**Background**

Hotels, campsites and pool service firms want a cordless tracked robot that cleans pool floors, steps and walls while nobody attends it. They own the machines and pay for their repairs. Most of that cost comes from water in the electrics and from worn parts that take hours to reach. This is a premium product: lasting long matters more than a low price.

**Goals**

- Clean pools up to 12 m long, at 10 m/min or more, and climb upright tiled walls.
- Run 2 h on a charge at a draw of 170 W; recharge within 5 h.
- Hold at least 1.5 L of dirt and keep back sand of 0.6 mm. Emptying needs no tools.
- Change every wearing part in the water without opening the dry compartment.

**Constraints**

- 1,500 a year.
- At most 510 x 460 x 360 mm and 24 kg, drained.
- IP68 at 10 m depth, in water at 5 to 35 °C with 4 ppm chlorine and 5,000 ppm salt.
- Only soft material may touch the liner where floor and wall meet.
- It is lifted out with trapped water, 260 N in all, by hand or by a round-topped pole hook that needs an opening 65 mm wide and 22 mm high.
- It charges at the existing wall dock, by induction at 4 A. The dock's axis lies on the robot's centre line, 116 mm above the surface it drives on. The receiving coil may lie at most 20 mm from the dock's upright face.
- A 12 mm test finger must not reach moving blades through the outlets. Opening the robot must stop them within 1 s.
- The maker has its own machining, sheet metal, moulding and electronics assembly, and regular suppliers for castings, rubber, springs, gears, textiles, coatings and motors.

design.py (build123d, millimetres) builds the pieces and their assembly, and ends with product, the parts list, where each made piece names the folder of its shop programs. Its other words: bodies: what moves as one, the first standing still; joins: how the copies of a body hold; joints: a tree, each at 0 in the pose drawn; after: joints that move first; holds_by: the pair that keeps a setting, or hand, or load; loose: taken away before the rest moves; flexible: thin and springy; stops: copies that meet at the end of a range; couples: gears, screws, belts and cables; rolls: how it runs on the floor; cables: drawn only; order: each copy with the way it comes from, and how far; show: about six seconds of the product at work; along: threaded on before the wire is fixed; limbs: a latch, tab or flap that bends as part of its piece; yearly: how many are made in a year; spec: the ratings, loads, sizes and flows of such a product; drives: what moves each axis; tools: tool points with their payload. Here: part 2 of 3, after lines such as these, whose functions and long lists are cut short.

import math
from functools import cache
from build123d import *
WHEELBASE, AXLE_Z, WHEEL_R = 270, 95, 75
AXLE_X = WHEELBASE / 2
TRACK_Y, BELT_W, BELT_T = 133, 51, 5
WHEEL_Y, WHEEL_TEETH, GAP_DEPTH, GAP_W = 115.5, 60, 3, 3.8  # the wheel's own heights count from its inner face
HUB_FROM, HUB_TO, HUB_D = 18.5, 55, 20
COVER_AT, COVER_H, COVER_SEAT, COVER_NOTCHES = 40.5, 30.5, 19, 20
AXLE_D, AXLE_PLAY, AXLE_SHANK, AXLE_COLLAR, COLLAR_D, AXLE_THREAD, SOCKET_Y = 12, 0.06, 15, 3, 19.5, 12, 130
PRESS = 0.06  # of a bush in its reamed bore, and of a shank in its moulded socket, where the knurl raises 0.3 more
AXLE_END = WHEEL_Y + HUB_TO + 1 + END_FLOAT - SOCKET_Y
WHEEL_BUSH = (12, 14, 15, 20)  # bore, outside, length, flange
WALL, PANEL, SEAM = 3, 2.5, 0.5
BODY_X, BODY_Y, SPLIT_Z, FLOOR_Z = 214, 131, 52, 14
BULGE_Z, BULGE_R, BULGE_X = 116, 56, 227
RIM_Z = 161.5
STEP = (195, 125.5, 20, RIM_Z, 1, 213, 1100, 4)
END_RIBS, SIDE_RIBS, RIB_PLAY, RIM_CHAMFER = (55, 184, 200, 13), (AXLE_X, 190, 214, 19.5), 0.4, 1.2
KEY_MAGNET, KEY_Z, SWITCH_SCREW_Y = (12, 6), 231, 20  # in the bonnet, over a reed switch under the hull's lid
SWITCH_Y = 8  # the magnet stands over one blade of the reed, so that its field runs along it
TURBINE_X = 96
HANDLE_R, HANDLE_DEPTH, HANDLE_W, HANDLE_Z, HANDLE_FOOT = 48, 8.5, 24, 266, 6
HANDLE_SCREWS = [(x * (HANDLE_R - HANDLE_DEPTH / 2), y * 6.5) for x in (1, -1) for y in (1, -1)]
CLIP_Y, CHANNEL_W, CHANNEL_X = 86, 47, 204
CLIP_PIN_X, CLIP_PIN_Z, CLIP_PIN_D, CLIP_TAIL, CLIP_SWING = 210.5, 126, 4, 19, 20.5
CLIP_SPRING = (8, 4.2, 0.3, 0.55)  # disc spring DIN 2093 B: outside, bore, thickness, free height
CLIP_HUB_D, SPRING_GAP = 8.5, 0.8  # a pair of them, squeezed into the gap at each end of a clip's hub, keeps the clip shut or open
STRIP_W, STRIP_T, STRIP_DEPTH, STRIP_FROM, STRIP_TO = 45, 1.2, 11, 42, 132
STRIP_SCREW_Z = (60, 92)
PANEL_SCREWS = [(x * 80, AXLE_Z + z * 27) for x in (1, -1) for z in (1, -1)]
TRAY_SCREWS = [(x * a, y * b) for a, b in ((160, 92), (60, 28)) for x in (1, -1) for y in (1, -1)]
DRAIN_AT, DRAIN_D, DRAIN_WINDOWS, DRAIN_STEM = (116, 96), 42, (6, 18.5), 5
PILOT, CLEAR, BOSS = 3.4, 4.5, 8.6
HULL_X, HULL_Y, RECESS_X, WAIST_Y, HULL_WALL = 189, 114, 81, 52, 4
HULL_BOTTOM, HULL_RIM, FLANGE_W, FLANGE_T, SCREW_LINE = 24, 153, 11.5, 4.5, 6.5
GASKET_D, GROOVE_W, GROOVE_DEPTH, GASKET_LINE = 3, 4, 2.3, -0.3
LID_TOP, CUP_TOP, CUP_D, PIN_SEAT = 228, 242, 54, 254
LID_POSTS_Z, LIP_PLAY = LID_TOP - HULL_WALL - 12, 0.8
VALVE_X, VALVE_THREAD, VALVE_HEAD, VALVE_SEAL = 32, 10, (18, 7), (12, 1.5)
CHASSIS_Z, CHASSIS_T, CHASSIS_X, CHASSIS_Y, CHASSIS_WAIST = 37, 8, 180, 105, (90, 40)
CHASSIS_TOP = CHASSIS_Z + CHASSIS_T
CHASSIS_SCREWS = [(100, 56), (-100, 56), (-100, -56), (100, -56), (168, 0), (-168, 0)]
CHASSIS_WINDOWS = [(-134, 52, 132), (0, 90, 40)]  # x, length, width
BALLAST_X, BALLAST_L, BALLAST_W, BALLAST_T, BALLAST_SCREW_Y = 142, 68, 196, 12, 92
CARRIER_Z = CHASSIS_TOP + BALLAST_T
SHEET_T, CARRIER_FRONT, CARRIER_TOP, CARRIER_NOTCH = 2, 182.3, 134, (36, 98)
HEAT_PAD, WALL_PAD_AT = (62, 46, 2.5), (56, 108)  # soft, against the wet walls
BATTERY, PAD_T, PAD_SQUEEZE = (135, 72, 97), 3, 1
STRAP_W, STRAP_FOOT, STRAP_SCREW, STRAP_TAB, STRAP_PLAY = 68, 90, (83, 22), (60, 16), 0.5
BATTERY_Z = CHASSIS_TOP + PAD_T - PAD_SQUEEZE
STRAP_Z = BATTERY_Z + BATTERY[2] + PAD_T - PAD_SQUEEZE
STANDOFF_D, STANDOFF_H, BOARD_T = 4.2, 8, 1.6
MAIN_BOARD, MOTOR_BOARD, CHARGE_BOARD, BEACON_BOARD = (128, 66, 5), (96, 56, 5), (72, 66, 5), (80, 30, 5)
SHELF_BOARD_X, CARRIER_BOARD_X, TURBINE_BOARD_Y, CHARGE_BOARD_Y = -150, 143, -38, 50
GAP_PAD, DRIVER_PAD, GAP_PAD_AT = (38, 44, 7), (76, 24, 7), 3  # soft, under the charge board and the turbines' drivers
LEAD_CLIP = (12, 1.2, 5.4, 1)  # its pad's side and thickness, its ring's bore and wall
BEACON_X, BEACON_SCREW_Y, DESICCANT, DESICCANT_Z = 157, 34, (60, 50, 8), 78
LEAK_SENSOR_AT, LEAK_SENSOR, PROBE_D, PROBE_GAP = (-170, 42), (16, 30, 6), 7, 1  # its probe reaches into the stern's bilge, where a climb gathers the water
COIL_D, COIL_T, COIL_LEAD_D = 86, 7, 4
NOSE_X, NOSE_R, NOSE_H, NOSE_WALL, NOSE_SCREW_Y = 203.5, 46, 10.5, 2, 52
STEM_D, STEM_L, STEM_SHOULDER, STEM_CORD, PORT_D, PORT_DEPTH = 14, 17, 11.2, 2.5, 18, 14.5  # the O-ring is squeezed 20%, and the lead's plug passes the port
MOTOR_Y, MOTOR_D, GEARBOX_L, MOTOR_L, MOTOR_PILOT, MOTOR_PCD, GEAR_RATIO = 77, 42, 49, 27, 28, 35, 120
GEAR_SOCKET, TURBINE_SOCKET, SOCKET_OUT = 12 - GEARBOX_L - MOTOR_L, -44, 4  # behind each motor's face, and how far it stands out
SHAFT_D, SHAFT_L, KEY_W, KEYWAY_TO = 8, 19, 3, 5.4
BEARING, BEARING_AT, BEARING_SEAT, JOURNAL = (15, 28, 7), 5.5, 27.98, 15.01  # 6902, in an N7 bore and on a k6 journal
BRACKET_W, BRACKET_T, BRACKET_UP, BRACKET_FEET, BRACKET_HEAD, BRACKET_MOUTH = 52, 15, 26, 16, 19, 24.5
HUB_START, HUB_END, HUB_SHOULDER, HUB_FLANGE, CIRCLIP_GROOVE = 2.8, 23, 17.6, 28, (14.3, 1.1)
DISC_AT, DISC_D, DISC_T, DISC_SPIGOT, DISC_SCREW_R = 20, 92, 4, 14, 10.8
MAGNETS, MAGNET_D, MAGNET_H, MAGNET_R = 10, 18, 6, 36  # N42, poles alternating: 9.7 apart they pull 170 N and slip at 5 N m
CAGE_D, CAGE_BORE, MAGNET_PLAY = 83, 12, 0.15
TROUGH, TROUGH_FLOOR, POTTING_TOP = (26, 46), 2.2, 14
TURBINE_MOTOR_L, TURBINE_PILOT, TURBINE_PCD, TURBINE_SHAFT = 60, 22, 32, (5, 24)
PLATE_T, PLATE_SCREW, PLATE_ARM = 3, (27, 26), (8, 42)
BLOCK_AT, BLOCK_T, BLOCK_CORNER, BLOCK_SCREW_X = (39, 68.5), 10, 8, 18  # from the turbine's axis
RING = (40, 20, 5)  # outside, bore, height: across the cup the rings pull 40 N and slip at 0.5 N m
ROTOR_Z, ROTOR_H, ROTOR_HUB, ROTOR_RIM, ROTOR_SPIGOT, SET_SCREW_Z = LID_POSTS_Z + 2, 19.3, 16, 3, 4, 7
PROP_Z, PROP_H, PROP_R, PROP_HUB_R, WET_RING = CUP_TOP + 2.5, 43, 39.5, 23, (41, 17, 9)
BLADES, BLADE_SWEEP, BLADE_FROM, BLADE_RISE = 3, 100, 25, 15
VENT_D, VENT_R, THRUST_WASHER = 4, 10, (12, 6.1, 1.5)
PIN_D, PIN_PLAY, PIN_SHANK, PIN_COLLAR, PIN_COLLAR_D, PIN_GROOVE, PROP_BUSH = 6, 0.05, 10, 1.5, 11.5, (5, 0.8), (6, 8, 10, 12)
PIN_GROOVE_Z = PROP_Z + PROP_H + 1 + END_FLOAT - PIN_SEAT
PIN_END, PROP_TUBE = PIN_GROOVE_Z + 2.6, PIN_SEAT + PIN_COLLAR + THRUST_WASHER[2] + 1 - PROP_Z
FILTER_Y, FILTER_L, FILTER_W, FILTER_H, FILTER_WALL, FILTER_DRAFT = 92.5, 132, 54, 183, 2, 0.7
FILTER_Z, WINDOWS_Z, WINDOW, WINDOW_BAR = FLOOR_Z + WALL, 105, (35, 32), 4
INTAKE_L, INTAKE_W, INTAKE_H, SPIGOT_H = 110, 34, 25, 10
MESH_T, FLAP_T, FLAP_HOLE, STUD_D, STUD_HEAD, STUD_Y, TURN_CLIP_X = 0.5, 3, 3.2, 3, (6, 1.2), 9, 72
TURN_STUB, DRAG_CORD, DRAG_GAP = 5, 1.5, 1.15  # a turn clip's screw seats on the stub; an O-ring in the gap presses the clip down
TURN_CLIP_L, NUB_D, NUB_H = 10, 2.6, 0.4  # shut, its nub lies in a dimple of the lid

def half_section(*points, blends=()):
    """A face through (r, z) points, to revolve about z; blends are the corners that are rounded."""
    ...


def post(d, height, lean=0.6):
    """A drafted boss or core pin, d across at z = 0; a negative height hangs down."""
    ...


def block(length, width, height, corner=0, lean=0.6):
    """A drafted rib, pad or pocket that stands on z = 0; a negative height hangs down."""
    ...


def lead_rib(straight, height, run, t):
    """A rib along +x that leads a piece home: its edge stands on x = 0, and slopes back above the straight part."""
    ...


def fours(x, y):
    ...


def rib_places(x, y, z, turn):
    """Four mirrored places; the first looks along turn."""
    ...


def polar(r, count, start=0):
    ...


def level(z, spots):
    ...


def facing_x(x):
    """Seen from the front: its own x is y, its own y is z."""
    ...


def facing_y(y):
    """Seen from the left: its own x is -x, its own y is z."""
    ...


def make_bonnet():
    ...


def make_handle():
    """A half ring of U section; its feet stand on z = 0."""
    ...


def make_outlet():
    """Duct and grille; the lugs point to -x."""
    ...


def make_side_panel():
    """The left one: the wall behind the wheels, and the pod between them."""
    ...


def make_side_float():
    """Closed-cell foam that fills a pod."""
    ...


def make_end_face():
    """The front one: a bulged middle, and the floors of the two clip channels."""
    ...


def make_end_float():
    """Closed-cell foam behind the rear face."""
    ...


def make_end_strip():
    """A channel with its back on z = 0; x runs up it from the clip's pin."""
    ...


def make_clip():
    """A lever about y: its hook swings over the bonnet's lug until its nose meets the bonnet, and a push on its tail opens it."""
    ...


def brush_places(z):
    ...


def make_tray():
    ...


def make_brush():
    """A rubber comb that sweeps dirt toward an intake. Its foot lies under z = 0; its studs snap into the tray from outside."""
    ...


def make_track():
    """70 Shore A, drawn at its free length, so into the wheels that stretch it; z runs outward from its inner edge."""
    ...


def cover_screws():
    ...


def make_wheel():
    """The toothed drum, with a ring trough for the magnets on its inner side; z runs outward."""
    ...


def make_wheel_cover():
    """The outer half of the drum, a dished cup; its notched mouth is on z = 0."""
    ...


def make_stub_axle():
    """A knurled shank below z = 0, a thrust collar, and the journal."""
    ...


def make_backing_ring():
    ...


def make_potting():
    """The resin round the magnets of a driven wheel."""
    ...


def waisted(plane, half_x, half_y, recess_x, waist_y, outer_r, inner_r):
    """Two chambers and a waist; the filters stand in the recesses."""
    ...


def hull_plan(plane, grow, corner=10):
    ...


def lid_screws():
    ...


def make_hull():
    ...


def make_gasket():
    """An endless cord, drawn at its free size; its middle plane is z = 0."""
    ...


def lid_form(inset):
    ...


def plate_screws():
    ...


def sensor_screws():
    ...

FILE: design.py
def make_lid():
    ceiling, top = LID_TOP - HULL_WALL, HULL_RIM + FLANGE_T
    cups, beam = [(TURBINE_X, 0), (-TURBINE_X, 0)], BLOCK_AT[1] - HEAT_PAD[1] / 2 - 3.5
    with BuildPart() as inside:
        with Locations(*level(ceiling + 1, [(x, 0) for x in (-138, -50, -15, 15, 50, 138)])):
            add(block(3, 2 * beam, -11))
        with Locations(*level(ceiling + 1, [(0, beam), (0, -beam)])):
            add(block(2 * HULL_X, 3, -11))
        with Locations(*level(ceiling + 1, plate_screws())):
            add(post(BOSS + 0.2, LID_POSTS_Z - ceiling - 1))
        with Locations(*level(ceiling + 1, sensor_screws())):
            add(post(6.4, LID_POSTS_Z - ceiling - 1))
        add(lid_form(HULL_WALL / 2), mode=Mode.INTERSECT)
    with BuildSketch() as passage:  # with the end faces off, the lid lifts out between the side panels
        RectangleRounded(2 * STEP[0], 2 * STEP[1], STEP[2])
        Rectangle(3 * HULL_X, 2 * CLIP_Y + CHANNEL_W - 2)
    with BuildSketch(Plane.XY.offset(HULL_RIM)) as flange:
        add(hull_plan(Plane.XY, FLANGE_W))
        add(passage.sketch, mode=Mode.INTERSECT)
    with BuildPart() as lid:
        add(lid_form(0))
        extrude(flange.sketch, amount=FLANGE_T)
        end, side = STEP[0] - WALL - RIB_PLAY, STEP[1] - WALL - RIB_PLAY
        for places, (_, straight, crest, run) in ((rib_places(end, END_RIBS[0], top, 180), END_RIBS), (rib_places(SIDE_RIBS[0], side, top, -90), SIDE_RIBS)):
            with Locations(*places):
                add(lead_rib(straight - top, crest - top, run, 3))
        add(lid_form(HULL_WALL), mode=Mode.SUBTRACT)
        add(inside.part)
        extrude(hull_plan(-Plane.XY.offset(HULL_RIM), -HULL_WALL - LIP_PLAY), amount=3, taper=20)  # a lip that finds the hull's walls and props them
        extrude(hull_plan(Plane.XY.offset(HULL_RIM - 3), -HULL_WALL - LIP_PLAY - 2.8), amount=3, taper=3, mode=Mode.SUBTRACT)
        with Locations(*level(top, [spot for y in (-14, 3) for spot in fours(STEP[0], CLIP_Y + y)])):  # pads that the bonnet stands on
            add(block(8, 3, RIM_Z - top, lean=1))
        with Locations(*level(CUP_TOP, cups)):
            add(post(13.2, PIN_SEAT - CUP_TOP))
        with Locations(*level(PIN_SEAT, cups)):
            CounterSinkHole(PIN_D / 2, PIN_D / 2 + 0.4, PIN_SHANK + 1, 90)
        with Locations(*[Pos(0, 0, top) * place for place in lid_screws()]):
            Hole(CLEAR / 2 + 0.45, FLANGE_T)
        with Locations((VALVE_X, 0, LID_TOP)):
            add(post(VALVE_THREAD + 0.3, -HULL_WALL), mode=Mode.SUBTRACT)
        with Locations(*level(LID_POSTS_Z, plate_screws())):
            add(post(PILOT, 11, 0.3), mode=Mode.SUBTRACT)
        with Locations(*level(LID_POSTS_Z, sensor_screws())):
            add(post(2.4, 10, 0.3), mode=Mode.SUBTRACT)
    return lid.part


def cup_inside():
    """The room in the coil's cup and its stem, as (r, z) from the rim down."""
    wall, bore = NOSE_R - NOSE_WALL, STEM_D / 2 - NOSE_WALL
    return [(wall, NOSE_H), (wall - 0.2, NOSE_WALL), (bore + 1.5, NOSE_WALL), (bore + 1.3, NOSE_WALL - STEM_SHOULDER), (bore + 0.1, -STEM_SHOULDER), (bore, -STEM_L)]


def make_coil_cup():
    """It holds the coil close behind the nose. Its back is on z = 0; its hollow stem takes the lead through the hull's wall."""
    stem, root = STEM_D / 2, PORT_D / 2 - 0.15
    with BuildPart() as cup:
        revolve(half_section(*cup_inside(), (stem - 0.5, -STEM_L), (stem, 1.2 - STEM_L), (stem + 0.05, -STEM_SHOULDER), (root, -STEM_SHOULDER), (root + 0.12, 0), (NOSE_R + 0.2, 0), (NOSE_R, NOSE_H)), Axis.Z)
        with BuildSketch():
            SlotCenterToCenter(2 * NOSE_SCREW_Y, 10)
            Circle(NOSE_R - 1, mode=Mode.SUBTRACT)
            with Locations(*polar(NOSE_SCREW_Y, 2)):
                Circle(CLEAR / 2 + 0.25, mode=Mode.SUBTRACT)
        extrude(amount=PANEL)
    return cup.part


def make_coil_potting():
    """The resin round the coil and its lead."""
    with BuildPart() as resin:
        revolve(half_section((0, NOSE_H), *cup_inside(), (COIL_LEAD_D / 2, -STEM_L), (COIL_LEAD_D / 2, NOSE_WALL + 3), (0, NOSE_WALL + 3)), Axis.Z)
        with Locations((0, 0, NOSE_WALL)):
            add(make_coil(), mode=Mode.SUBTRACT)
    return resin.part


# ---------------------------------------------------------------- chassis


def board_holes(board):
    length, width, margin = board
    return fours(length / 2 - margin, width / 2 - margin)


def crosswise(board, x, y):
    """The holes of a board that lies across the robot."""
    return [(x - v, y + u) for u, v in board_holes(board)]


def bracket_screws(spread):
    return [(x - AXLE_X, y) for x, y in fours(spread, MOTOR_Y + BRACKET_T / 2)]


def ballast_screws():
    return [(BALLAST_X, BALLAST_SCREW_Y), (BALLAST_X, -BALLAST_SCREW_Y)]


def make_chassis():
    """A keel plate: it carries the drives and the battery, and its weight keeps the robot upright."""
    with BuildPart() as chassis:
        extrude(waisted(Plane.XY, CHASSIS_X, CHASSIS_Y, *CHASSIS_WAIST, 6, 10), amount=CHASSIS_T)
        with BuildSketch():  # more weight down here would peel the robot off a wall
            for x, length, width in CHASSIS_WINDOWS:
                with Locations((x, 0)):
                    RectangleRounded(length, width, 8)
        extrude(amount=CHASSIS_T, mode=Mode.SUBTRACT)
        for d, spots in ((CLEAR + 1, CHASSIS_SCREWS), (5.5, bracket_screws(BRACKET_FEET)), (5, ballast_screws()), (4, fours(*STRAP_SCREW)), (PROBE_D + 1, [LEAK_SENSOR_AT])):
            with Locations(*spots):
                Hole(d / 2)
    return chassis.part


def make_ballast():
    """Trims the nose against the drives."""
    with BuildPart() as plate:
        with BuildSketch():
            RectangleRounded(BALLAST_L, BALLAST_W + 8, 4)
            with Locations((0, BALLAST_SCREW_Y), (0, -BALLAST_SCREW_Y)):
                Circle(2.75, mode=Mode.SUBTRACT)
            with Locations((BALLAST_L / 2, 0)):  # clears a chassis screw
                RectangleRounded(30, 14, 4, mode=Mode.SUBTRACT)
        extrude(amount=BALLAST_T)
    return plate.part


def carrier_standoffs():
    return crosswise(MOTOR_BOARD, CARRIER_BOARD_X, TURBINE_BOARD_Y) + crosswise(CHARGE_BOARD, CARRIER_BOARD_X, CHARGE_BOARD_Y)


def make_board_carrier():
    """Its base carries two boards; its upright passes their heat to the hull's front wall."""
    back, t, h = BALLAST_X - BALLAST_L / 2, SHEET_T, CARRIER_TOP - CARRIER_Z
    with BuildPart() as carrier:
        with BuildSketch(Plane.XZ) as section:
            Polygon((back, 0), (CARRIER_FRONT, 0), (CARRIER_FRONT, h), (CARRIER_FRONT - t, h), (CARRIER_FRONT - t, t), (back, t), align=None)
            for corner, r in (((CARRIER_FRONT, 0), 2 * t), ((CARRIER_FRONT - t, t), t)):
                fillet(section.vertices().sort_by_distance(corner)[0], r)
        extrude(amount=BALLAST_W / 2, both=True)
        for d, spots in ((5.5, ballast_screws()), (STANDOFF_D, carrier_standoffs())):
            with Locations(*spots):
                Hole(d / 2)
        with BuildSketch(facing_x(CARRIER_FRONT)):  # way of the coil's lead
            with Locations((0, h)):
                RectangleRounded(CARRIER_NOTCH[0], 2 * (CARRIER_TOP - CARRIER_NOTCH[1]), 8)
        extrude(amount=-t, mode=Mode.SUBTRACT)
    return carrier.part


def make_battery_strap():
    """A hat over the battery, with the main board on its crown; its feet are on z = 0."""
    t, leg, h = SHEET_T, BATTERY[0] / 2 + STRAP_PLAY, STRAP_Z - CHASSIS_TOP
    with BuildPart() as strap:
        with BuildSketch(Plane.XZ) as section:
            Polygon((0, h), (leg, h), (leg, 0), (STRAP_FOOT, 0), (STRAP_FOOT, t), (leg + t, t), (leg + t, h + t), (0, h + t), align=None)
            for corner, r in (((leg, h), t), ((leg + t, t), t), ((leg, 0), 2 * t), ((leg + t, h + t), 2 * t)):
                fillet(section.vertices().sort_by_distance(corner)[0], r)
            mirror(about=Plane.YZ)
        extrude(amount=STRAP_W / 2, both=True)
        with BuildSketch(Plane.YZ) as section:  # tabs that keep the battery in the middle
            side, low = BATTERY[1] / 2 + STRAP_PLAY, h + t - STRAP_TAB[1]
            Polygon((0, h), (side, h), (side, low), (side + t, low), (side + t, h + t), (0, h + t), align=None)
            for corner, r in (((side, h), t), ((side + t, h + t), 2 * t)):
                fillet(section.vertices().sort_by_distance(corner)[0], r)
            mirror(about=Plane.YZ)
        extrude(amount=STRAP_TAB[0] / 2, both=True)
        for d, spots in ((4.5, fours(*STRAP_SCREW)), (STANDOFF_D, board_holes(MAIN_BOARD))):
            with Locations(*spots):
                Hole(d / 2)
    return strap.part


def make_battery_pad():
    with BuildPart() as pad:
        with BuildSketch():
            RectangleRounded(BATTERY[0] - 7, BATTERY[1] - 6, 4)
        extrude(amount=PAD_T)
    return pad.part


def make_board_shelf():
    """Ties the heads of the two motor brackets, and carries the track board."""
    back, front = SHELF_BOARD_X - MOTOR_BOARD[1] / 2 - 2, BRACKET_W / 2 - AXLE_X
    with BuildPart() as shelf:
        with BuildSketch():
            with Locations(((back + front) / 2, 0)):
                RectangleRounded(front - back, 2 * (MOTOR_Y + BRACKET_T), 4)
            for d, spots in ((4.5, bracket_screws(BRACKET_HEAD)), (STANDOFF_D, crosswise(MOTOR_BOARD, SHELF_BOARD_X, 0))):
                with Locations(*spots):
                    Circle(d / 2, mode=Mode.SUBTRACT)
        extrude(amount=SHEET_T)
    return shelf.part


def bare_board(board, holes):
    with BuildPart() as pcb:
        with BuildSketch():
            Rectangle(*board[:2])
            with Locations(*holes):
                Circle(1.6, mode=Mode.SUBTRACT)
        extrude(amount=BOARD_T)
    return pcb.part


def make_main_board():
    return bare_board(MAIN_BOARD, board_holes(MAIN_BOARD))


def make_motor_board():
    return bare_board(MOTOR_BOARD, board_holes(MOTOR_BOARD))


def make_charge_board():
    return bare_board(CHARGE_BOARD, board_holes(CHARGE_BOARD))


def make_beacon_board():
    return bare_board(BEACON_BOARD, [(BEACON_SCREW_Y, 0), (-BEACON_SCREW_Y, 0)])


# ---------------------------------------------------------------- track drive


def motor_screws():
    return polar(MOTOR_PCD / 2, 4, 45)


def make_motor_bracket():
    """The gear motor bears on z = 0; one bore takes its pilot and the rotor's bearing."""
    foot = CHASSIS_TOP - AXLE_Z
    with BuildPart() as bracket:
        with BuildSketch():
            with Locations((0, (foot + BRACKET_UP) / 2)):
                RectangleRounded(BRACKET_W, BRACKET_UP - foot, 2)
        extrude(amount=BRACKET_T)
        Hole(BRACKET_MOUTH / 2)
        with Locations(-Plane.XY):
            CounterSinkHole(BEARING_SEAT / 2, BEARING[1] / 2 + 0.4, BEARING_AT + BEARING[2], 90)
        with Locations(*motor_screws()):
            Hole(1.7)
        for y, turn, spread, d, core in ((foot, 90, BRACKET_FEET, 5, 4.2), (BRACKET_UP, -90, BRACKET_HEAD, 4, 3.3)):
            with Locations(*[Pos(x, y, BRACKET_T / 2) * Rot(turn, 0, 0) for x in (spread, -spread)]):
                Hole(d / 2, 2 * d + 1)
                Hole(core / 2, 2 * d + 4)
    return bracket.part


def make_rotor_hub():
    """Heights count from the gear motor's face. The circlip passes the magnets' pull to the bearing."""
    r, seat, start = JOURNAL / 2, BEARING_AT + BEARING[2], HUB_START
    groove, root, flange, end = BEARING_AT - CIRCLIP_GROOVE[1], CIRCLIP_GROOVE[0] / 2, BRACKET_T + 0.5, HUB_END
    with BuildPart() as hub:
        revolve(half_section((SHAFT_D / 2, start + 0.3), (SHAFT_D / 2 + 0.3, start), (r - 0.4, start), (r, start + 0.4), (r, groove), (root, groove), (root, BEARING_AT), (r, BEARING_AT), (r, seat),
                             (HUB_SHOULDER / 2, seat), (HUB_SHOULDER / 2, flange), (HUB_FLANGE / 2, flange), (HUB_FLANGE / 2, DISC_AT), (DISC_SPIGOT / 2, DISC_AT), (DISC_SPIGOT / 2, end - 0.4), (DISC_SPIGOT / 2 - 0.4, end), (SHAFT_D / 2, end)), Axis.Z)
        with Locations((KEYWAY_TO / 2, 0, 0)):
            Box(KEYWAY_TO, KEY_W, 4 * end, mode=Mode.SUBTRACT)
        with Locations(*polar(DISC_SCREW_R, 4, 45)):
            Hole(1.5)
    return hub.part


def make_rotor_disc():
    with BuildPart() as disc:
        with BuildSketch():
            Circle(DISC_D / 2)
            Circle(DISC_SPIGOT / 2 + 0.05, mode=Mode.SUBTRACT)
            with Locations(*polar(DISC_SCREW_R, 4, 45)):
                Circle(1.7, mode=Mode.SUBTRACT)
        extrude(amount=DISC_T)
    return disc.part


def make_magnet_cage():
    """A star on the rotor disc, whose pockets space and hold the magnets."""
    with BuildPart() as cage:
        with BuildSketch():
            Circle(CAGE_D / 2)
            for d, spots in ((MAGNET_D + 2 * MAGNET_PLAY, polar(MAGNET_R, MAGNETS)), (3.4, polar(DISC_SCREW_R, 4, 45))):
                with Locations(*spots):
                    Circle(d / 2, mode=Mode.SUBTRACT)
            Circle(CAGE_BORE / 2, mode=Mode.SUBTRACT)
        extrude(amount=SHEET_T)
    return cage.part


# ---------------------------------------------------------------- turbine


def turbine_screws():
    return polar(TURBINE_PCD / 2, 4)


def block_spots():
    return [(BLOCK_AT[0], y * BLOCK_AT[1]) for y in (1, -1)]


def block_screws():
    return [(x + way * BLOCK_SCREW_X, y) for x, y in block_spots() for way in (1, -1)]


def make_turbine_plate():
    """Carries the motor; its wings lead the motor's heat to the blocks, and spring them up against the lid."""
    with BuildPart() as plate:
        with BuildSketch() as outline:
            Rectangle(2 * PLATE_SCREW[0] + 13, 2 * PLATE_SCREW[1] + 13)
            with Locations((PLATE_ARM[0], 0)):
                Rectangle(PLATE_ARM[1] - PLATE_ARM[0], 2 * BLOCK_AT[1], align=(Align.MIN, Align.CENTER))
            with Locations(*block_spots()):
                Rectangle(*HEAT_PAD[:2])
            fillet(outline.vertices(), BLOCK_CORNER)
            for d, spots in ((TURBINE_PILOT + 0.2, [(0, 0)]), (3.4, turbine_screws()), (CLEAR, fours(*PLATE_SCREW) + block_screws())):
                with Locations(*spots):
                    Circle(d / 2, mode=Mode.SUBTRACT)
        extrude(amount=PLATE_T)
    return plate.part


def make_heat_block():
    """Bridges the gap to the lid's wet ceiling. Of steel: weight up here keeps both ends of the tracks on a wall."""
    with BuildPart() as bridge:
        with BuildSketch():
            RectangleRounded(*HEAT_PAD[:2], BLOCK_CORNER)
        extrude(amount=BLOCK_T)
        with Locations(*polar(BLOCK_SCREW_X, 2)):
            Hole(2)
    return bridge.part


def make_turbine_rotor():
    """Hub and back iron of the dry ring magnet."""
    bore, hub, spigot, rim, top = TURBINE_SHAFT[0] / 2, ROTOR_HUB / 2, RING[1] / 2 - 0.05, RING[0] / 2, ROTOR_H + ROTOR_SPIGOT
    with BuildPart() as rotor:
        revolve(half_section((bore, 0.3), (bore + 0.3, 0), (hub - 0.5, 0), (hub, 0.5), (hub, ROTOR_H - ROTOR_RIM), (rim, ROTOR_H - ROTOR_RIM), (rim, ROTOR_H), (spigot, ROTOR_H),
                             (spigot, top - 0.5), (spigot - 0.5, top), (bore, top)), Axis.Z)
        with Locations(Pos(hub, 0, SET_SCREW_Z) * Rot(0, 90, 0)):
            Hole(2, hub)
    return rotor.part


def make_propeller_pin():
    r, shank, collar, groove = (PIN_D - PIN_PLAY) / 2, (PIN_D + PRESS) / 2, PIN_COLLAR_D / 2, PIN_GROOVE_Z
    with BuildPart() as pin:
        revolve(half_section((0, -PIN_SHANK), (shank - 0.5, -PIN_SHANK), (shank, 0.5 - PIN_SHANK), (shank, 0), (collar, 0), (collar, PIN_COLLAR), (r, PIN_COLLAR), (r, groove), (PIN_GROOVE[0] / 2, groove),
                             (PIN_GROOVE[0] / 2, groove + PIN_GROOVE[1]), (r, groove + PIN_GROOVE[1]), (r, PIN_END - 0.4), (r - 0.4, PIN_END), (0.7, PIN_END), (0, PIN_END - 1.2)), Axis.Z)
    return pin.part


def blade_stations(hand):
    """Angle, height and thickness along a blade: it thins to an edge at both ends, to chop leaves."""
    return [(hand * BLADE_SWEEP * k / 6, BLADE_FROM + BLADE_RISE * k / 6, t) for k, t in enumerate((0.9, 2, 2.6, 2.8, 2.6, 2, 0.9))]


def under_blade(hand):
    """The room under a blade's middle surface."""
    near, far, low = PROP_HUB_R - 2, PROP_R + 6, BLADE_FROM - 5
    with BuildPart() as ramp:
        for angle, z, _ in blade_stations(hand):
            with BuildSketch(Plane.XZ.rotated((0, 0, angle))):
                Polygon((near, low), (far, low), (far, z), (near, z), align=None)
        loft()
        for turn, top in ((angle, z), (angle + 5 * hand, low + 1)):  # it falls away behind the blade
            with BuildSketch(Plane.XZ.rotated((0, 0, turn))):
                Polygon((near, low), (far, low), (far, top), (near, top), align=None)
        loft(ruled=True)
    return ramp.part


def propeller(hand):
    r, mouth, tube, waist = PROP_HUB_R, WET_RING[0] / 2, PROP_TUBE, BLADE_FROM - 2
    with BuildPart() as root:  # under a blade the hub's draft goes on upward
        revolve(half_section((r - 1, waist), (r, waist), (r + 0.4, PROP_H), (r - 1, PROP_H)), Axis.Z)
        add(under_blade(hand), mode=Mode.INTERSECT)
    with BuildPart() as blade:
        for angle, z, t in blade_stations(hand):
            with BuildSketch(Plane.XZ.rotated((0, 0, angle))):
                with Locations(((r - 1 + PROP_R) / 2, z)):
                    Rectangle(PROP_R - r + 1, t)
        loft()
    with BuildPart() as prop:
        revolve(half_section((mouth + 0.6, 0), (r - 0.4, 0), (r, waist), (r - 0.35, PROP_H - 1.5), (r - 1.5, PROP_H), (PROP_BUSH[1] / 2, PROP_H), (PROP_BUSH[1] / 2, tube), (6.1, tube), (6.6, PROP_H - WALL),
                             (mouth - 1.1, PROP_H - WALL), (mouth - 0.5, WET_RING[2]), (mouth, WET_RING[2]), (mouth + 0.2, 0.4),
                             blends=[(6.6, PROP_H - WALL), (mouth - 1.1, PROP_H - WALL)]), Axis.Z)
        with Locations((0, 0, PROP_H - 1)):
            with PolarLocations((r + 4) / 2, BLADES, 60):
                add(block(r - 6.5, 2, -18, lean=1))
        with Locations((0, 0, PROP_H - 1)):  # keys of the ring magnet
            with PolarLocations(mouth, BLADES):
                add(block(3.4, 3.6, 2 - PROP_H, lean=0.9))
        with Locations(*level(PROP_H, polar(VENT_R, BLADES))):  # vents: they let the hub's air out, and water in to the bushes
            Hole(VENT_D / 2, WALL + 0.5)
        with PolarLocations(0, BLADES):
            add(root.part)
            add(blade.part)
    return prop.part


def make_right_hand_propeller():
    return propeller(1)


def make_left_hand_propeller():
    return propeller(-1)


# ---------------------------------------------------------------- filters


def basket_form(inset):
    with BuildPart() as form:
        with Locations((0, 0, FILTER_H)):
            add(block(FILTER_L - 2 * inset, FILTER_W - 2 * inset, inset - FILTER_H, 7 - inset, FILTER_DRAFT))
    return form.part


def filter_basket(stud):
    """Water rises through the duct in its floor and leaves through the mesh of its sides and lid."""
    t = FILTER_WALL
    with BuildPart() as basket:
        add(basket_form(0))
        with BuildSketch(Plane.XY.offset(FILTER_H)):  # ears of the turn clips
            SlotCenterToCenter(2 * TURN_CLIP_X, 10)
        extrude(amount=-PANEL)
        add(basket_form(t), mode=Mode.SUBTRACT)
        add(block(INTAKE_L + 2 * t, INTAKE_W + 2 * t, INTAKE_H, 6 + t, 1.5))
        add(block(INTAKE_L, INTAKE_W, INTAKE_H, 6, 1.5), mode=Mode.SUBTRACT)
        chamfer(basket.faces().sort_by(Axis.Z)[0].inner_wires()[0].edges(), 1.5)
        with Locations((0, 0, INTAKE_H)):  # bridge and studs of the flap
            add(block(8, INTAKE_W + 1, -t))
            with Locations((0, STUD_Y), (0, -STUD_Y)):
                add(stud)
        with Locations((TURN_CLIP_X, 0, FILTER_H), (-TURN_CLIP_X, 0, FILTER_H)):
            add(post(8, t))
            add(post(TURN_STUB, t + PANEL + DRAG_GAP))
            add(post(6.4, -7))
        with Locations(*level(FILTER_H + t + PANEL + DRAG_GAP, polar(TURN_CLIP_X, 2))):
            add(post(2.3, -10, 0.3), mode=Mode.SUBTRACT)
        with BuildSketch(Plane.XZ):
            with Locations((0, WINDOWS_Z)):
                with GridLocations(WINDOW[0] + WINDOW_BAR, WINDOW[1] + WINDOW_BAR, 3, 4):
                    RectangleRounded(*WINDOW, 2)
        extrude(amount=FILTER_W, both=True, mode=Mode.SUBTRACT)
    return basket.part


def make_filter_basket():
    """Its studs are heat staked over the flap."""
    r, (head, h) = STUD_D / 2, STUD_HEAD
    with BuildPart() as stud:
        revolve(half_section((0, 0), (r, 0), (r, FLAP_T), (head / 2, FLAP_T), (head / 2 - 0.5, FLAP_T + h), (0, FLAP_T + h)), Axis.Z)
    return filter_basket(stud.part)


def make_filter_lid():
    """Its tall grip stands just under the bonnet, which keeps the filter on its spigot."""
    t = FILTER_WALL
    with BuildPart() as gusset:  # the bonnet's rim slides off its slopes
        with BuildSketch(Plane.YZ):
            Trapezoid(FILTER_W, 12, 50, align=(Align.CENTER, Align.MIN))
        extrude(amount=t, both=True)
        add(block(t, 2 * FILTER_W, 12, lean=1), mode=Mode.INTERSECT)
    with BuildPart() as lid:
        with BuildSketch():
            RectangleRounded(FILTER_L, FILTER_W, 7)
            with GridLocations(WINDOW[0] + WINDOW_BAR, 22, 3, 2):
                RectangleRounded(WINDOW[0], 16, 2, mode=Mode.SUBTRACT)
        extrude(amount=t)
        with BuildSketch():
            RectangleRounded(FILTER_L - 2 * t - 0.5, FILTER_W - 2 * t - 0.5, 4.8)
            RectangleRounded(FILTER_L - 4 * t, FILTER_W - 4 * t, 3, mode=Mode.SUBTRACT)
        extrude(amount=-3)
        with Locations((0, 0, t)):
            add(block(WINDOW[0] + 2 * WINDOW_BAR, 2.6, 42, 1, 0.55))
            with GridLocations(WINDOW[0] + WINDOW_BAR, 0, 2, 1):
                add(gusset.part)
        with Locations(*level(t, polar(TURN_CLIP_X - TURN_CLIP_L, 2))):
            add(post(NUB_D + 0.2, -NUB_H - 0.1, 60), mode=Mode.SUBTRACT)
    return lid.part


def mesh_panel(length, width):
    with BuildPart() as mesh:
        with BuildSketch():
            RectangleRounded(length, width, 2)
        extrude(amount=MESH_T)
    return mesh.part


def make_side_mesh():
    return mesh_panel(3 * (WINDOW[0] + WINDOW_BAR), 4 * (WINDOW[1] + WINDOW_BAR) + 2)


def make_lid_mesh():
    return mesh_panel(FILTER_L - 10, FILTER_W - 10)


def make_flap():
    """The flow lifts its two wings; they drop and keep the dirt in."""
    with BuildPart() as flap:
        with BuildSketch():
            RectangleRounded(INTAKE_L + 6, INTAKE_W + 6, 7)
            with Locations((0, STUD_Y), (0, -STUD_Y)):
                Circle(FLAP_HOLE / 2, mode=Mode.SUBTRACT)
        extrude(amount=FLAP_T)
    return flap.part


def make_turn_clip():
    with BuildPart() as clip:
        with BuildSketch():
            with Locations((-TURN_CLIP_L / 2, 0)):
                SlotCenterToCenter(TURN_CLIP_L, 9)
            Circle(TURN_STUB / 2 + 0.1, mode=Mode.SUBTRACT)
        extrude(amount=PANEL)
        with Locations((-TURN_CLIP_L, 0, PANEL)):
            add(block(8, 2, 6, lean=1))
        with Locations((-TURN_CLIP_L, 0)):
            add(post(NUB_D, -NUB_H, 60))
    return clip.part


# ---------------------------------------------------------------- bought


def cross_recess(d, top):
    with BuildPart() as recess:
        with Locations((0, 0, top)):
            with PolarLocations(0, 2, 0, 180):
                add(block(0.95 * d, 0.22 * d, -0.4 * d, lean=8))
    return recess.part


def make_tapping_screw(d, length):
    head, h = 1.9 * d, 0.83 * d
    with BuildPart() as screw:
        revolve(half_section((0, -length), (0.1 * d, -length), (d / 2, 0.8 * d - length), (d / 2, 0), (head / 2, 0), (head / 2, 0.58 * h), (0.33 * head, h), (0, h)), Axis.Z)
        add(cross_recess(d, h), mode=Mode.SUBTRACT)
    return screw.part


def make_machine_screw(d, length, head, h, crown, key=0):
    """Head diameter and height, diameter of its crown, and the hexagon key; a cross recess without one."""
    with BuildPart() as screw:
        revolve(half_section((0, -length), (0.38 * d, -length), (d / 2, 0.12 * d - length), (d / 2, 0), (head / 2, 0), (head / 2, max(h - (head - crown) / 1.8, 0.4)), (crown / 2, h), (0, h)), Axis.Z)
        if key:
            with BuildSketch(Plane.XY.offset(h)):
                RegularPolygon(key / 2, 6, major_radius=False)
            extrude(amount=-0.55 * h, mode=Mode.SUBTRACT)
        else:
            add(cross_recess(d, h), mode=Mode.SUBTRACT)
    return screw.part


def make_cap_screw(d, length):
    head, key = {3: (5.5, 2.5), 4: (7, 3), 5: (8.5, 4)}[d]
    return make_machine_screw(d, length, head, d, 0.91 * head, key)


def make_set_screw():
    with BuildPart() as screw:
        revolve(half_section((0, -5), (1.55, -5), (2, -4.5), (2, 0), (0, 0)), Axis.Z)
        with BuildSketch():
            RegularPolygon(1, 6, major_radius=False)
        extrude(amount=-2, mode=Mode.SUBTRACT)
    return screw.part


def make_ring(outside, bore, height):
    """A washer, ring magnet, bearing ring, standoff or, without a bore, a disc or pin."""
    with BuildPart() as ring:
        revolve(half_section((bore / 2, 0), (outside / 2, 0), (outside / 2, height), (bore / 2, height)), Axis.Z)
    return ring.part


def make_clip_spring():
    """Drawn free, so into the hub or cheek that its rim presses on. The edge of its bore lies on z = 0."""
    outside, bore, t, height = CLIP_SPRING
    with BuildPart() as spring:
        revolve(half_section((bore / 2, 0), (outside / 2, height - t), (outside / 2, height), (bore / 2, t)), Axis.Z)
    return spring.part


def make_flanged_bush(bore, outside, length, flange):
    r = (outside + PRESS) / 2
    with BuildPart() as bush:
        revolve(half_section((bore / 2, 1 - length), (r - 0.4, 1 - length), (r, 1.8 - length), (r, 0), (flange / 2, 0), (flange / 2, 1), (bore / 2, 1)), Axis.Z)
    return bush.part


def make_o_ring(bore, cord):
    with BuildPart() as ring:
        Torus((bore + cord) / 2, cord / 2)
    return ring.part


def make_relief_valve():
    """Its head bears on z = 0, with a groove for its O-ring. The slotted cap comes off for the leak tester's hose."""
    (head, h), (bore, cord), r = VALVE_HEAD, VALVE_SEAL, VALVE_THREAD / 2
    with BuildPart() as valve:
        revolve(half_section((0, -12), (r - 0.8, -12), (r, -11.2), (r, 0), (bore / 2, 0), (bore / 2, 0.76 * cord), (bore / 2 + 1.35 * cord, 0.76 * cord), (bore / 2 + 1.35 * cord, 0),
                             (head / 2, 0), (head / 2, h - 1), (head / 2 - 1, h), (0, h)), Axis.Z)
        with Locations((0, 0, h)):
            Box(2 * head, 1.6, 3, mode=Mode.SUBTRACT)
    return valve.part


def make_thin_nut():
    with BuildPart() as nut:
        with BuildSketch():
            RegularPolygon(8, 6, major_radius=False)
        extrude(amount=5)
        revolve(half_section((VALVE_THREAD / 2, 0), (8, 0), (9.7, 1), (9.7, 4), (8, 5), (VALVE_THREAD / 2, 5)), Axis.Z, mode=Mode.INTERSECT)
    return nut.part


def make_drain_valve():
    """An umbrella under z = 0: suction shuts it, and out of the pool the water in the tray opens it."""
    r = DRAIN_STEM / 2 - 0.05
    with BuildPart() as valve:
        revolve(half_section((0, -1.5), (2 * r, -1.5), (DRAIN_D / 2, -0.8), (DRAIN_D / 2, 0), (r, 0), (r, WALL), (r + 0.7, WALL), (r - 0.8, WALL + 3), (0, WALL + 3)), Axis.Z)
    return valve.part


def make_wet_ring():
    with BuildPart() as ring:
        add(make_ring(*WET_RING))
        with PolarLocations(WET_RING[0] / 2, BLADES):
            Box(2.6, 2.9, 3 * WET_RING[2], mode=Mode.SUBTRACT)
    return ring.part


def make_e_clip():
    with BuildPart() as clip:
        with BuildSketch():
            Circle(5.5)
            Circle(PIN_GROOVE[0] / 2, mode=Mode.SUBTRACT)
            Rectangle(11, 4.1, align=(Align.MIN, Align.CENTER), mode=Mode.SUBTRACT)
        extrude(amount=0.7)
    return clip.part


def make_circlip():
    inner = CIRCLIP_GROOVE[0] / 2
    with BuildPart() as ring:
        with BuildSketch():
            with Locations((0, 0.4)):
                Circle(inner + 1.8)
            with Locations((-3.3, -8.5), (3.3, -8.5)):
                Circle(1.9)
                Circle(0.8, mode=Mode.SUBTRACT)
            Circle(inner, mode=Mode.SUBTRACT)
            Rectangle(3.3, 15, align=(Align.CENTER, Align.MAX), mode=Mode.SUBTRACT)
        extrude(amount=1)
    return ring.part

def make_gear_motor():
    r, back = MOTOR_D / 2, -GEARBOX_L - MOTOR_L
    with BuildPart() as case:
        revolve(half_section((0, back), (r - 2, back), (r - 0.5, back + 1.5), (r - 0.5, -GEARBOX_L), (r, -GEARBOX_L), (r, 0), (MOTOR_PILOT / 2 - 0.03, 0), (MOTOR_PILOT / 2 - 0.03, 2), (SHAFT_D / 2 + 0.05, 2),
                             (SHAFT_D / 2 + 0.05, -9), (10.2, -9), (10.2, -12), (0, -12)), Axis.Z)
        with Locations(*motor_screws()):
            Hole(1.5, 7)
        with Locations((r, 0, GEAR_SOCKET)):  # socket of the phase and Hall leads
            Box(2 * SOCKET_OUT, 10, 16)
    return case.part


def make_gear_motor_shaft():
    with BuildPart() as shaft:
        revolve(half_section((0, -12), (10, -12), (10, -9.05), (SHAFT_D / 2 - 0.005, -9.05), (SHAFT_D / 2 - 0.005, SHAFT_L - 0.5), (SHAFT_D / 2 - 0.5, SHAFT_L), (0, SHAFT_L)), Axis.Z)
        with BuildSketch(facing_x(0)):
            with Locations((0, SHAFT_L - 8)):
                SlotOverall(14, KEY_W - 0.02, rotation=90)
        extrude(amount=KEYWAY_TO - 0.2)
    return shaft.part


def make_turbine_motor():
    r, back, bore = MOTOR_D / 2, -TURBINE_MOTOR_L, TURBINE_SHAFT[0] / 2 + 0.05
    with BuildPart() as case:
        revolve(half_section((0, back), (r - 1.5, back), (r, back + 1.5), (r, 0), (TURBINE_PILOT / 2, 0), (TURBINE_PILOT / 2, 2), (bore, 2), (bore, -30), (0, -30)), Axis.Z)
        with Locations(*turbine_screws()):
            Hole(1.5, 6)
        with Locations((0, -r, TURBINE_SOCKET)):  # socket of the phase and Hall leads
            Box(16, 2 * SOCKET_OUT, 10)
    return case.part


def make_turbine_shaft():
    d, length = TURBINE_SHAFT
    with BuildPart() as shaft:
        revolve(half_section((0, -30), (d / 2 - 0.005, -30), (d / 2 - 0.005, length - 0.4), (d / 2 - 0.4, length), (0, length)), Axis.Z)
        with Locations((d / 2, 0, length)):
            Box(1, d, 34, mode=Mode.SUBTRACT)
    return shaft.part


def make_block(length, width, height, edge):
    """The battery, a sachet or a potted sensor."""
    with BuildPart() as unit:
        Box(length, width, height, align=(Align.CENTER, Align.CENTER, Align.MIN))
        fillet(unit.edges(), edge)
    return unit.part


def make_leak_sensor():
    with BuildPart() as sensor:
        add(make_block(*LEAK_SENSOR, 1))
        Cylinder(PROBE_D / 2, CHASSIS_TOP - HULL_BOTTOM - HULL_WALL - PROBE_GAP, align=(Align.CENTER, Align.CENTER, Align.MAX))
    return sensor.part


def make_heat_pad():
    with BuildPart() as pad:
        with BuildSketch():
            RectangleRounded(*HEAT_PAD[:2], BLOCK_CORNER)
        extrude(amount=HEAT_PAD[2])
    return pad.part


def make_coil():
    """A flat litz winding on its ferrite disc, through whose middle its lead leaves."""
    with BuildPart() as coil:
        revolve(half_section((COIL_LEAD_D / 2 + 1, 0), (COIL_D / 2, 0), (COIL_D / 2, 3), (COIL_D / 2 - 1, 3), (COIL_D / 2 - 1, COIL_T), (18, COIL_T), (18, 3), (COIL_LEAD_D / 2 + 1, 3)), Axis.Z)
    return coil.part


def make_lead_clip():
    """A split ring along y on an adhesive pad."""
    side, t, bore, wall = LEAD_CLIP
    with BuildPart() as clip:
        with BuildSketch(Plane.XZ):
            with Locations((0, t + bore / 2)):
                Circle(bore / 2 + wall)
                Circle(bore / 2 + 0.01, mode=Mode.SUBTRACT)
                Rectangle(2, bore, align=(Align.CENTER, Align.MIN), mode=Mode.SUBTRACT)
        extrude(amount=side / 4, both=True)
        Box(side, side, t, align=(Align.CENTER, Align.CENTER, Align.MIN))
    return clip.part


def make_lid_sensor(screw_y):
    """The water sensor or the reed switch: its pad lies against the lid's ceiling."""
    with BuildPart() as sensor:
        with BuildSketch():
            RectangleRounded(16, 2 * screw_y + 10, 4)
            with Locations((0, screw_y), (0, -screw_y)):
                Circle(1.7, mode=Mode.SUBTRACT)
        extrude(amount=-2)
        Box(16, 2 * screw_y - 12, LID_TOP - HULL_WALL - LID_POSTS_Z, align=(Align.CENTER, Align.CENTER, Align.MIN))
    return sensor.part


# ---------------------------------------------------------------- places


def outward(x, y):
    """On an axle's line at that distance from the middle; z points outward and y up."""
    side = math.copysign(1, y)
    return Plane(origin=(x, y, AXLE_Z), x_dir=(-side, 0, 0), z_dir=(0, side, 0)).location


def on(places, spots, z=0, turn=Rot()):
    return [place * Pos(x, y, z) * turn for place in places for x, y in spots]


def up(places, z, turn=Rot()):
    return on(places, [(0, 0)], z, turn)


FLIP, HOME, BOTH_ENDS = Rot(180, 0, 0), [Pos()], [Rot(), Rot(0, 0, 180)]
# Left before right, and the driven rear before the front
WHEELS = [outward(x * AXLE_X, y * WHEEL_Y) for x in (-1, 1) for y in (1, -1)]
AXLES = up(WHEELS, SOCKET_Y - WHEEL_Y)
DRIVES = [outward(-AXLE_X, y * MOTOR_Y) for y in (1, -1)]
# Front before rear
TURBINES = [end * Pos(TURBINE_X, 0) for end in BOTH_ENDS]
CLIPS = [end * Pos(CLIP_PIN_X, y * CLIP_Y, CLIP_PIN_Z) for end in BOTH_ENDS for y in (1, -1)]
STRIPS = [clip * Plane(origin=(CHANNEL_X - CLIP_PIN_X, 0, 0), x_dir=(0, 0, 1), z_dir=(1, 0, 0)).location for clip in CLIPS]
SPRING_GAPS = [clip * Rot(turn, 0, 0) * Pos(0, 0, STRIP_W / 2 - STRIP_T - SPRING_GAP / 2) for clip in CLIPS for turn in (90, -90)]
FILTERS = [end * Pos(0, FILTER_Y, FILTER_Z) for end in BOTH_ENDS]
MESH_SEAT = Pos(0, FILTER_W / 2 - FILTER_WALL - (FILTER_H - WINDOWS_Z) * math.tan(math.radians(FILTER_DRAFT)), WINDOWS_Z) * Rot(90 - FILTER_DRAFT, 0, 0)
TURN_CLIPS = [place * end * Pos(TURN_CLIP_X, 0, FILTER_H + FILTER_WALL) for place in FILTERS for end in BOTH_ENDS]
SHELF_Z = AXLE_Z + BRACKET_UP
MAIN_AT = Pos(0, 0, STRAP_Z + STANDOFF_H)
TRACK_BOARD_AT = Pos(SHELF_BOARD_X, 0, SHELF_Z + STANDOFF_H) * Rot(0, 0, 90)
TURBINE_BOARD_AT = Pos(CARRIER_BOARD_X, TURBINE_BOARD_Y, CARRIER_Z + STANDOFF_H) * Rot(0, 0, -90)
CHARGE_AT = Pos(CARRIER_BOARD_X, CHARGE_BOARD_Y, CARRIER_Z + STANDOFF_H) * Rot(0, 0, 90)
NOSE_AT = facing_x(NOSE_X).location * Pos(0, BULGE_Z)
BEACON_AT = Pos(BEACON_X, 0, LID_POSTS_Z) * Rot(0, 0, 90) * FLIP
BOARD_SEATS = [*on([MAIN_AT], board_holes(MAIN_BOARD)), *on([TRACK_BOARD_AT, TURBINE_BOARD_AT], board_holes(MOTOR_BOARD)), *on([CHARGE_AT], board_holes(CHARGE_BOARD))]
SOCKETS_FORWARD = [DRIVES[0] * Rot(0, 0, 180), DRIVES[1]]
STRAP_SIDE, STRAP_END = (size / 2 + STRAP_PLAY + SHEET_T for size in (BATTERY[1], BATTERY[0]))
LEAD_CLIPS = [*[Plane(origin=(x, STRAP_SIDE, STRAP_Z - 8), x_dir=(0, 0, 1), z_dir=(0, 1, 0)).location for x in (20, -20)],
              Plane(origin=(-STRAP_END, 26, AXLE_Z), x_dir=(0, -1, 0), z_dir=(-1, 0, 0)).location]

if __name__ == "__main__":
    axle, bracket, hub, disc, backing, potting = make_stub_axle(), make_motor_bracket(), make_rotor_hub(), make_rotor_disc(), make_backing_ring(), make_potting()
    wheel, cover, track, side, foam, end = make_wheel(), make_wheel_cover(), make_track(), make_side_panel(), make_side_float(), make_end_face()
    strip, clip, brush, outlet, cage, motor_board = make_end_strip(), make_clip(), make_brush(), make_outlet(), make_magnet_cage(), make_motor_board()
    plate, rotor, pin, turn_clip, heat_block = make_turbine_plate(), make_turbine_rotor(), make_propeller_pin(), make_turn_clip(), make_heat_block()
    pad, clip_spring, lead_clip, handle_screw, chassis_screw = make_battery_pad(), make_clip_spring(), make_lead_clip(), make_tapping_screw(3.5, 16), make_tapping_screw(4.2, 19)
    basket, filter_lid, side_mesh, lid_mesh, flap = make_filter_basket(), make_filter_lid(), make_side_mesh(), make_lid_mesh(), make_flap()
    gear_motor, gear_shaft, turbine_motor, turbine_shaft = make_gear_motor(), make_gear_motor_shaft(), make_turbine_motor(), make_turbine_shaft()
    magnet, dry_ring, wet_ring = make_ring(MAGNET_D, 0, MAGNET_H), make_ring(*RING), make_wet_ring()
    outer_race, inner_race = make_ring(BEARING[1], 19.4, BEARING[2]), make_ring(19.2, BEARING[0], BEARING[2])
    wheel_bush, prop_bush, circlip, e_clip = make_flanged_bush(*WHEEL_BUSH), make_flanged_bush(*PROP_BUSH), make_circlip(), make_e_clip()
    washer, standoff, clip_pin, set_screw = make_ring(15, 5.3, 1), make_ring(STANDOFF_D, 3, STANDOFF_H), make_ring(CLIP_PIN_D, 0, STRIP_W), make_set_screw()
    drag_ring, clip_washer, thrust_washer, heat_pad, drain = make_o_ring(TURN_STUB, DRAG_CORD), make_ring(9, 3.2, 0.8), make_ring(*THRUST_WASHER), make_heat_pad(), make_drain_valve()
    long_screw, short_screw, small_screw = make_tapping_screw(4.2, 16), make_tapping_screw(4.2, 13), make_tapping_screw(2.9, 9.5)
    m3x8, m3x10, m3x20, m4x8, m5x16, m5x20 = (make_cap_screw(*size) for size in ((3, 8), (3, 10), (3, 20), (4, 8), (5, 16), (5, 20)))
    board_screw, axle_screw = make_machine_screw(3, 6, 5.6, 2.4, 3.2), make_machine_screw(5, 10, 9.5, 2.75, 4.6, 3)

    assembly = Compound(children=[
        Pos() * make_hull(),  # Hull-1
        *[place * axle for place in AXLES],  # Stub axle
        Pos(0, 0, CHASSIS_Z) * make_chassis(),  # Chassis-1
        *[place * chassis_screw for place in on(HOME, CHASSIS_SCREWS, CHASSIS_TOP)],  # Chassis screw
        *[place * bracket for place in DRIVES],  # Motor bracket
        *[place * m5x16 for place in on(HOME, bracket_screws(BRACKET_FEET), CHASSIS_Z, FLIP)],  # Bracket screw
        *[place * outer_race for place in up(DRIVES, BEARING_AT)],  # Bearing outer ring
        *[place * inner_race for place in up(DRIVES, BEARING_AT)],  # Bearing inner ring
        *[place * hub for place in DRIVES],  # Rotor hub
        *[place * circlip for place in up(DRIVES, BEARING_AT - 1)],  # Circlip
        *[place * gear_motor for place in SOCKETS_FORWARD],  # Gear motor
        *[place * gear_shaft for place in DRIVES],  # Gear motor shaft
        *[place * m3x20 for place in on(DRIVES, motor_screws(), BRACKET_T)],  # Gear motor screw
        *[place * disc for place in up(DRIVES, DISC_AT)],  # Rotor disc
        *[place * cage for place in up(DRIVES, DISC_AT + DISC_T)],  # Magnet cage
        *[place * m3x10 for place in on(DRIVES, polar(DISC_SCREW_R, 4, 45), DISC_AT + DISC_T + SHEET_T)],  # Disc screw
        *[place * magnet for place in on(DRIVES, polar(MAGNET_R, MAGNETS), DISC_AT + DISC_T)],  # Dry magnet
        Pos(0, 0, SHELF_Z) * make_board_shelf(),  # Board shelf-1
        *[place * m4x8 for place in on(HOME, bracket_screws(BRACKET_HEAD), SHELF_Z + SHEET_T)],  # Shelf screw
        Pos(BALLAST_X, 0, CHASSIS_TOP) * make_ballast(),  # Trim ballast-1
        Pos(0, 0, CARRIER_Z) * make_board_carrier(),  # Board carrier-1
        *[place * m5x20 for place in on(HOME, ballast_screws(), CARRIER_Z + SHEET_T)],  # Ballast screw
        *[place * heat_pad for place in on([facing_x(CARRIER_FRONT).location], [(y * WALL_PAD_AT[0], WALL_PAD_AT[1]) for y in (1, -1)])],  # Wall pad
        NOSE_AT * make_coil_cup(),  # Coil cup-1
        NOSE_AT * Pos(0, 0, NOSE_WALL) * make_coil(),  # Charging coil-1
        NOSE_AT * make_coil_potting(),  # Coil potting-1
        NOSE_AT * Pos(0, 0, -(STEM_SHOULDER + PORT_DEPTH) / 2) * make_o_ring(STEM_D, STEM_CORD),  # Stem seal-1
        *[place * short_screw for place in on([NOSE_AT], polar(NOSE_SCREW_Y, 2), PANEL)],  # Cup screw
        *[Pos(0, 0, z) * pad for z in (CHASSIS_TOP, STRAP_Z - PAD_T)],  # Battery pad
        Pos(0, 0, BATTERY_Z) * make_block(*BATTERY, 4),  # Battery-1
        Pos(0, 0, CHASSIS_TOP) * make_battery_strap(),  # Battery strap-1
        *[place * m4x8 for place in on(HOME, fours(*STRAP_SCREW), CHASSIS_TOP + SHEET_T)],  # Strap screw
        *[place * lead_clip for place in LEAD_CLIPS],  # Lead clip
        *[place * standoff for place in up(BOARD_SEATS, -STANDOFF_H)],  # Standoff
        MAIN_AT * make_main_board(),  # Main board-1
        *[place * motor_board for place in (TRACK_BOARD_AT, TURBINE_BOARD_AT)],  # Motor board
        CHARGE_AT * make_charge_board(),  # Charge board-1
        CHARGE_AT * Pos(GAP_PAD_AT, 0, SHEET_T - STANDOFF_H) * make_block(*GAP_PAD, 0.5),  # Thermal pad-1
        TURBINE_BOARD_AT * Pos(0, GAP_PAD_AT, SHEET_T - STANDOFF_H) * make_block(*DRIVER_PAD, 0.5),  # Driver pad-1
        *[place * board_screw for place in up(BOARD_SEATS, BOARD_T)],  # Board screw
        facing_x(STRAP_END).location * Pos(0, DESICCANT_Z) * make_block(*DESICCANT, 3),  # Desiccant-1
        Pos(*LEAK_SENSOR_AT, CHASSIS_TOP) * make_leak_sensor(),  # Leak sensor-1
        Pos(0, 0, HULL_RIM - GROOVE_DEPTH + GASKET_D / 2) * make_gasket(),  # Lid gasket-1
        Pos() * make_lid(),  # Hull lid-1
        *[Pos(0, 0, HULL_RIM + FLANGE_T) * place * long_screw for place in lid_screws()],  # Lid screw
        Pos(VALVE_X, 0, LID_TOP) * make_relief_valve(),  # Relief valve-1
        Pos(VALVE_X, 0, LID_TOP + 0.38 * VALVE_SEAL[1]) * make_o_ring(*VALVE_SEAL),  # Valve seal-1
        Pos(VALVE_X, 0, LID_TOP - HULL_WALL) * FLIP * make_thin_nut(),  # Valve nut-1
        *[place * plate for place in up(TURBINES, LID_POSTS_Z - PLATE_T)],  # Turbine plate
        *[place * heat_block for place in on(TURBINES, block_spots(), LID_POSTS_Z)],  # Heat block
        *[place * m4x8 for place in on(TURBINES, block_screws(), LID_POSTS_Z - PLATE_T, FLIP)],  # Block screw
        *[place * heat_pad for place in on(TURBINES, block_spots(), LID_POSTS_Z + BLOCK_T)],  # Ceiling pad
        *[place * short_screw for place in on(TURBINES, fours(*PLATE_SCREW), LID_POSTS_Z - PLATE_T, FLIP)],  # Plate screw
        *[place * turbine_motor for place in up(TURBINES, LID_POSTS_Z - PLATE_T)],  # Turbine motor
        *[place * turbine_shaft for place in up(TURBINES, LID_POSTS_Z - PLATE_T)],  # Turbine shaft
        *[place * m3x8 for place in on(TURBINES, turbine_screws(), LID_POSTS_Z)],  # Turbine motor screw
        *[place * rotor for place in up(TURBINES, ROTOR_Z)],  # Turbine rotor
        *[place * set_screw for place in on(TURBINES, [(TURBINE_SHAFT[0] / 2 + 4.5, 0)], ROTOR_Z + SET_SCREW_Z, Rot(0, 90, 0))],  # Set screw
        *[place * dry_ring for place in up(TURBINES, ROTOR_Z + ROTOR_H)],  # Dry ring magnet
        BEACON_AT * make_beacon_board(),  # Beacon board-1
        Pos(-BEACON_X, 0, LID_POSTS_Z) * make_lid_sensor(BEACON_SCREW_Y),  # Water sensor-1
        Pos(0, SWITCH_Y, LID_POSTS_Z) * make_lid_sensor(SWITCH_SCREW_Y),  # Bonnet switch-1
        *[Pos(x, y, LID_POSTS_Z - (BOARD_T if x == BEACON_X else 2)) * FLIP * small_screw for x, y in sensor_screws()],  # Sensor screw
        *[place * pin for place in up(TURBINES, PIN_SEAT)],  # Propeller pin
        *[place * thrust_washer for place in up(TURBINES, PIN_SEAT + PIN_COLLAR)],  # Thrust washer
        TURBINES[0] * Pos(0, 0, PROP_Z) * make_right_hand_propeller(),  # Right hand propeller-1
        TURBINES[1] * Pos(0, 0, PROP_Z) * make_left_hand_propeller(),  # Left hand propeller-1
        *[place * wet_ring for place in up(TURBINES, PROP_Z)],  # Wet ring magnet
        *[place * prop_bush for place in up(TURBINES, PROP_Z + PROP_TUBE, FLIP) + up(TURBINES, PROP_Z + PROP_H)],  # Propeller bush
        *[place * e_clip for place in up(TURBINES, PIN_SEAT + PIN_GROOVE_Z + 0.05)],  # E-clip
        Pos() * make_tray(),  # Lower tray-1
        *[place * brush for place in brush_places(FLOOR_Z)],  # Brush strip
        *[place * drain for place in on(HOME, fours(*DRAIN_AT), FLOOR_Z)],  # Drain valve
        *[place * long_screw for place in on(HOME, TRAY_SCREWS, FLOOR_Z, FLIP)],  # Tray screw
        *[place * end for place in BOTH_ENDS],  # End face
        BOTH_ENDS[1] * make_end_float(),  # End float-1
        *[place * strip for place in STRIPS],  # End strip
        *[place * long_screw for place in on(STRIPS, [(z - CLIP_PIN_Z, 0) for z in STRIP_SCREW_Z], STRIP_T)],  # Strip screw
        *[place * clip for place in CLIPS],  # Bonnet clip
        *[place * clip_spring for place in up(SPRING_GAPS, 0, FLIP) + SPRING_GAPS],  # Clip spring
        *[place * Pos(0, STRIP_W / 2) * Rot(90, 0, 0) * clip_pin for place in CLIPS],  # Clip pin
        *[place * side for place in BOTH_ENDS],  # Side panel
        *[place * foam for place in BOTH_ENDS],  # Side float
        *[place * long_screw for place in on([turn * facing_y(BODY_Y).location for turn in BOTH_ENDS], PANEL_SCREWS)],  # Panel screw
        *[place * wheel for place in WHEELS],  # Wheel
        *[place * wheel_bush for place in up(WHEELS, HUB_FROM, FLIP) + up(WHEELS, HUB_TO)],  # Wheel bush
        *[place * magnet for place in on(WHEELS[:2], polar(MAGNET_R, MAGNETS), TROUGH_FLOOR - 1)],  # Wet magnet
        *[place * backing for place in up(WHEELS[:2], TROUGH_FLOOR - 1 + MAGNET_H)],  # Backing ring
        *[place * potting for place in WHEELS[:2]],  # Potting
        *[place * washer for place in up(AXLES, AXLE_END)],  # Axle washer
        *[place * axle_screw for place in up(AXLES, AXLE_END + 1)],  # Axle screw
        *[outward(0, y * TRACK_Y) * track for y in (1, -1)],  # Track
        *[place * cover for place in up(WHEELS, COVER_AT)],  # Wheel cover
        *[place * long_screw for place in on(WHEELS, cover_screws(), COVER_AT + COVER_SEAT + PANEL)],  # Cover screw
        *[place * basket for place in FILTERS],  # Filter basket
        *[place * turn * MESH_SEAT * side_mesh for place in FILTERS for turn in BOTH_ENDS],  # Side mesh
        *[place * flap for place in up(FILTERS, INTAKE_H)],  # Intake flap
        *[place * filter_lid for place in up(FILTERS, FILTER_H)],  # Filter lid
        *[place * lid_mesh for place in up(FILTERS, FILTER_H - MESH_T)],  # Lid mesh
        *[place * turn_clip for place in TURN_CLIPS],  # Turn clip
        *[place * drag_ring for place in up(TURN_CLIPS, PANEL + DRAG_GAP / 2)],  # Drag ring
        *[place * clip_washer for place in up(TURN_CLIPS, PANEL + DRAG_GAP)],  # Turn clip washer
        *[place * small_screw for place in up(TURN_CLIPS, PANEL + DRAG_GAP + 0.8)],  # Turn clip screw
        Pos() * make_bonnet(),  # Bonnet-1
        Pos(0, 0, KEY_Z) * make_ring(KEY_MAGNET[0], 0, KEY_MAGNET[1]),  # Bonnet magnet-1
        Pos(0, 0, HANDLE_Z) * make_handle(),  # Handle-1
        *[place * handle_screw for place in on(HOME, HANDLE_SCREWS, HANDLE_Z - WALL, FLIP)],  # Handle screw
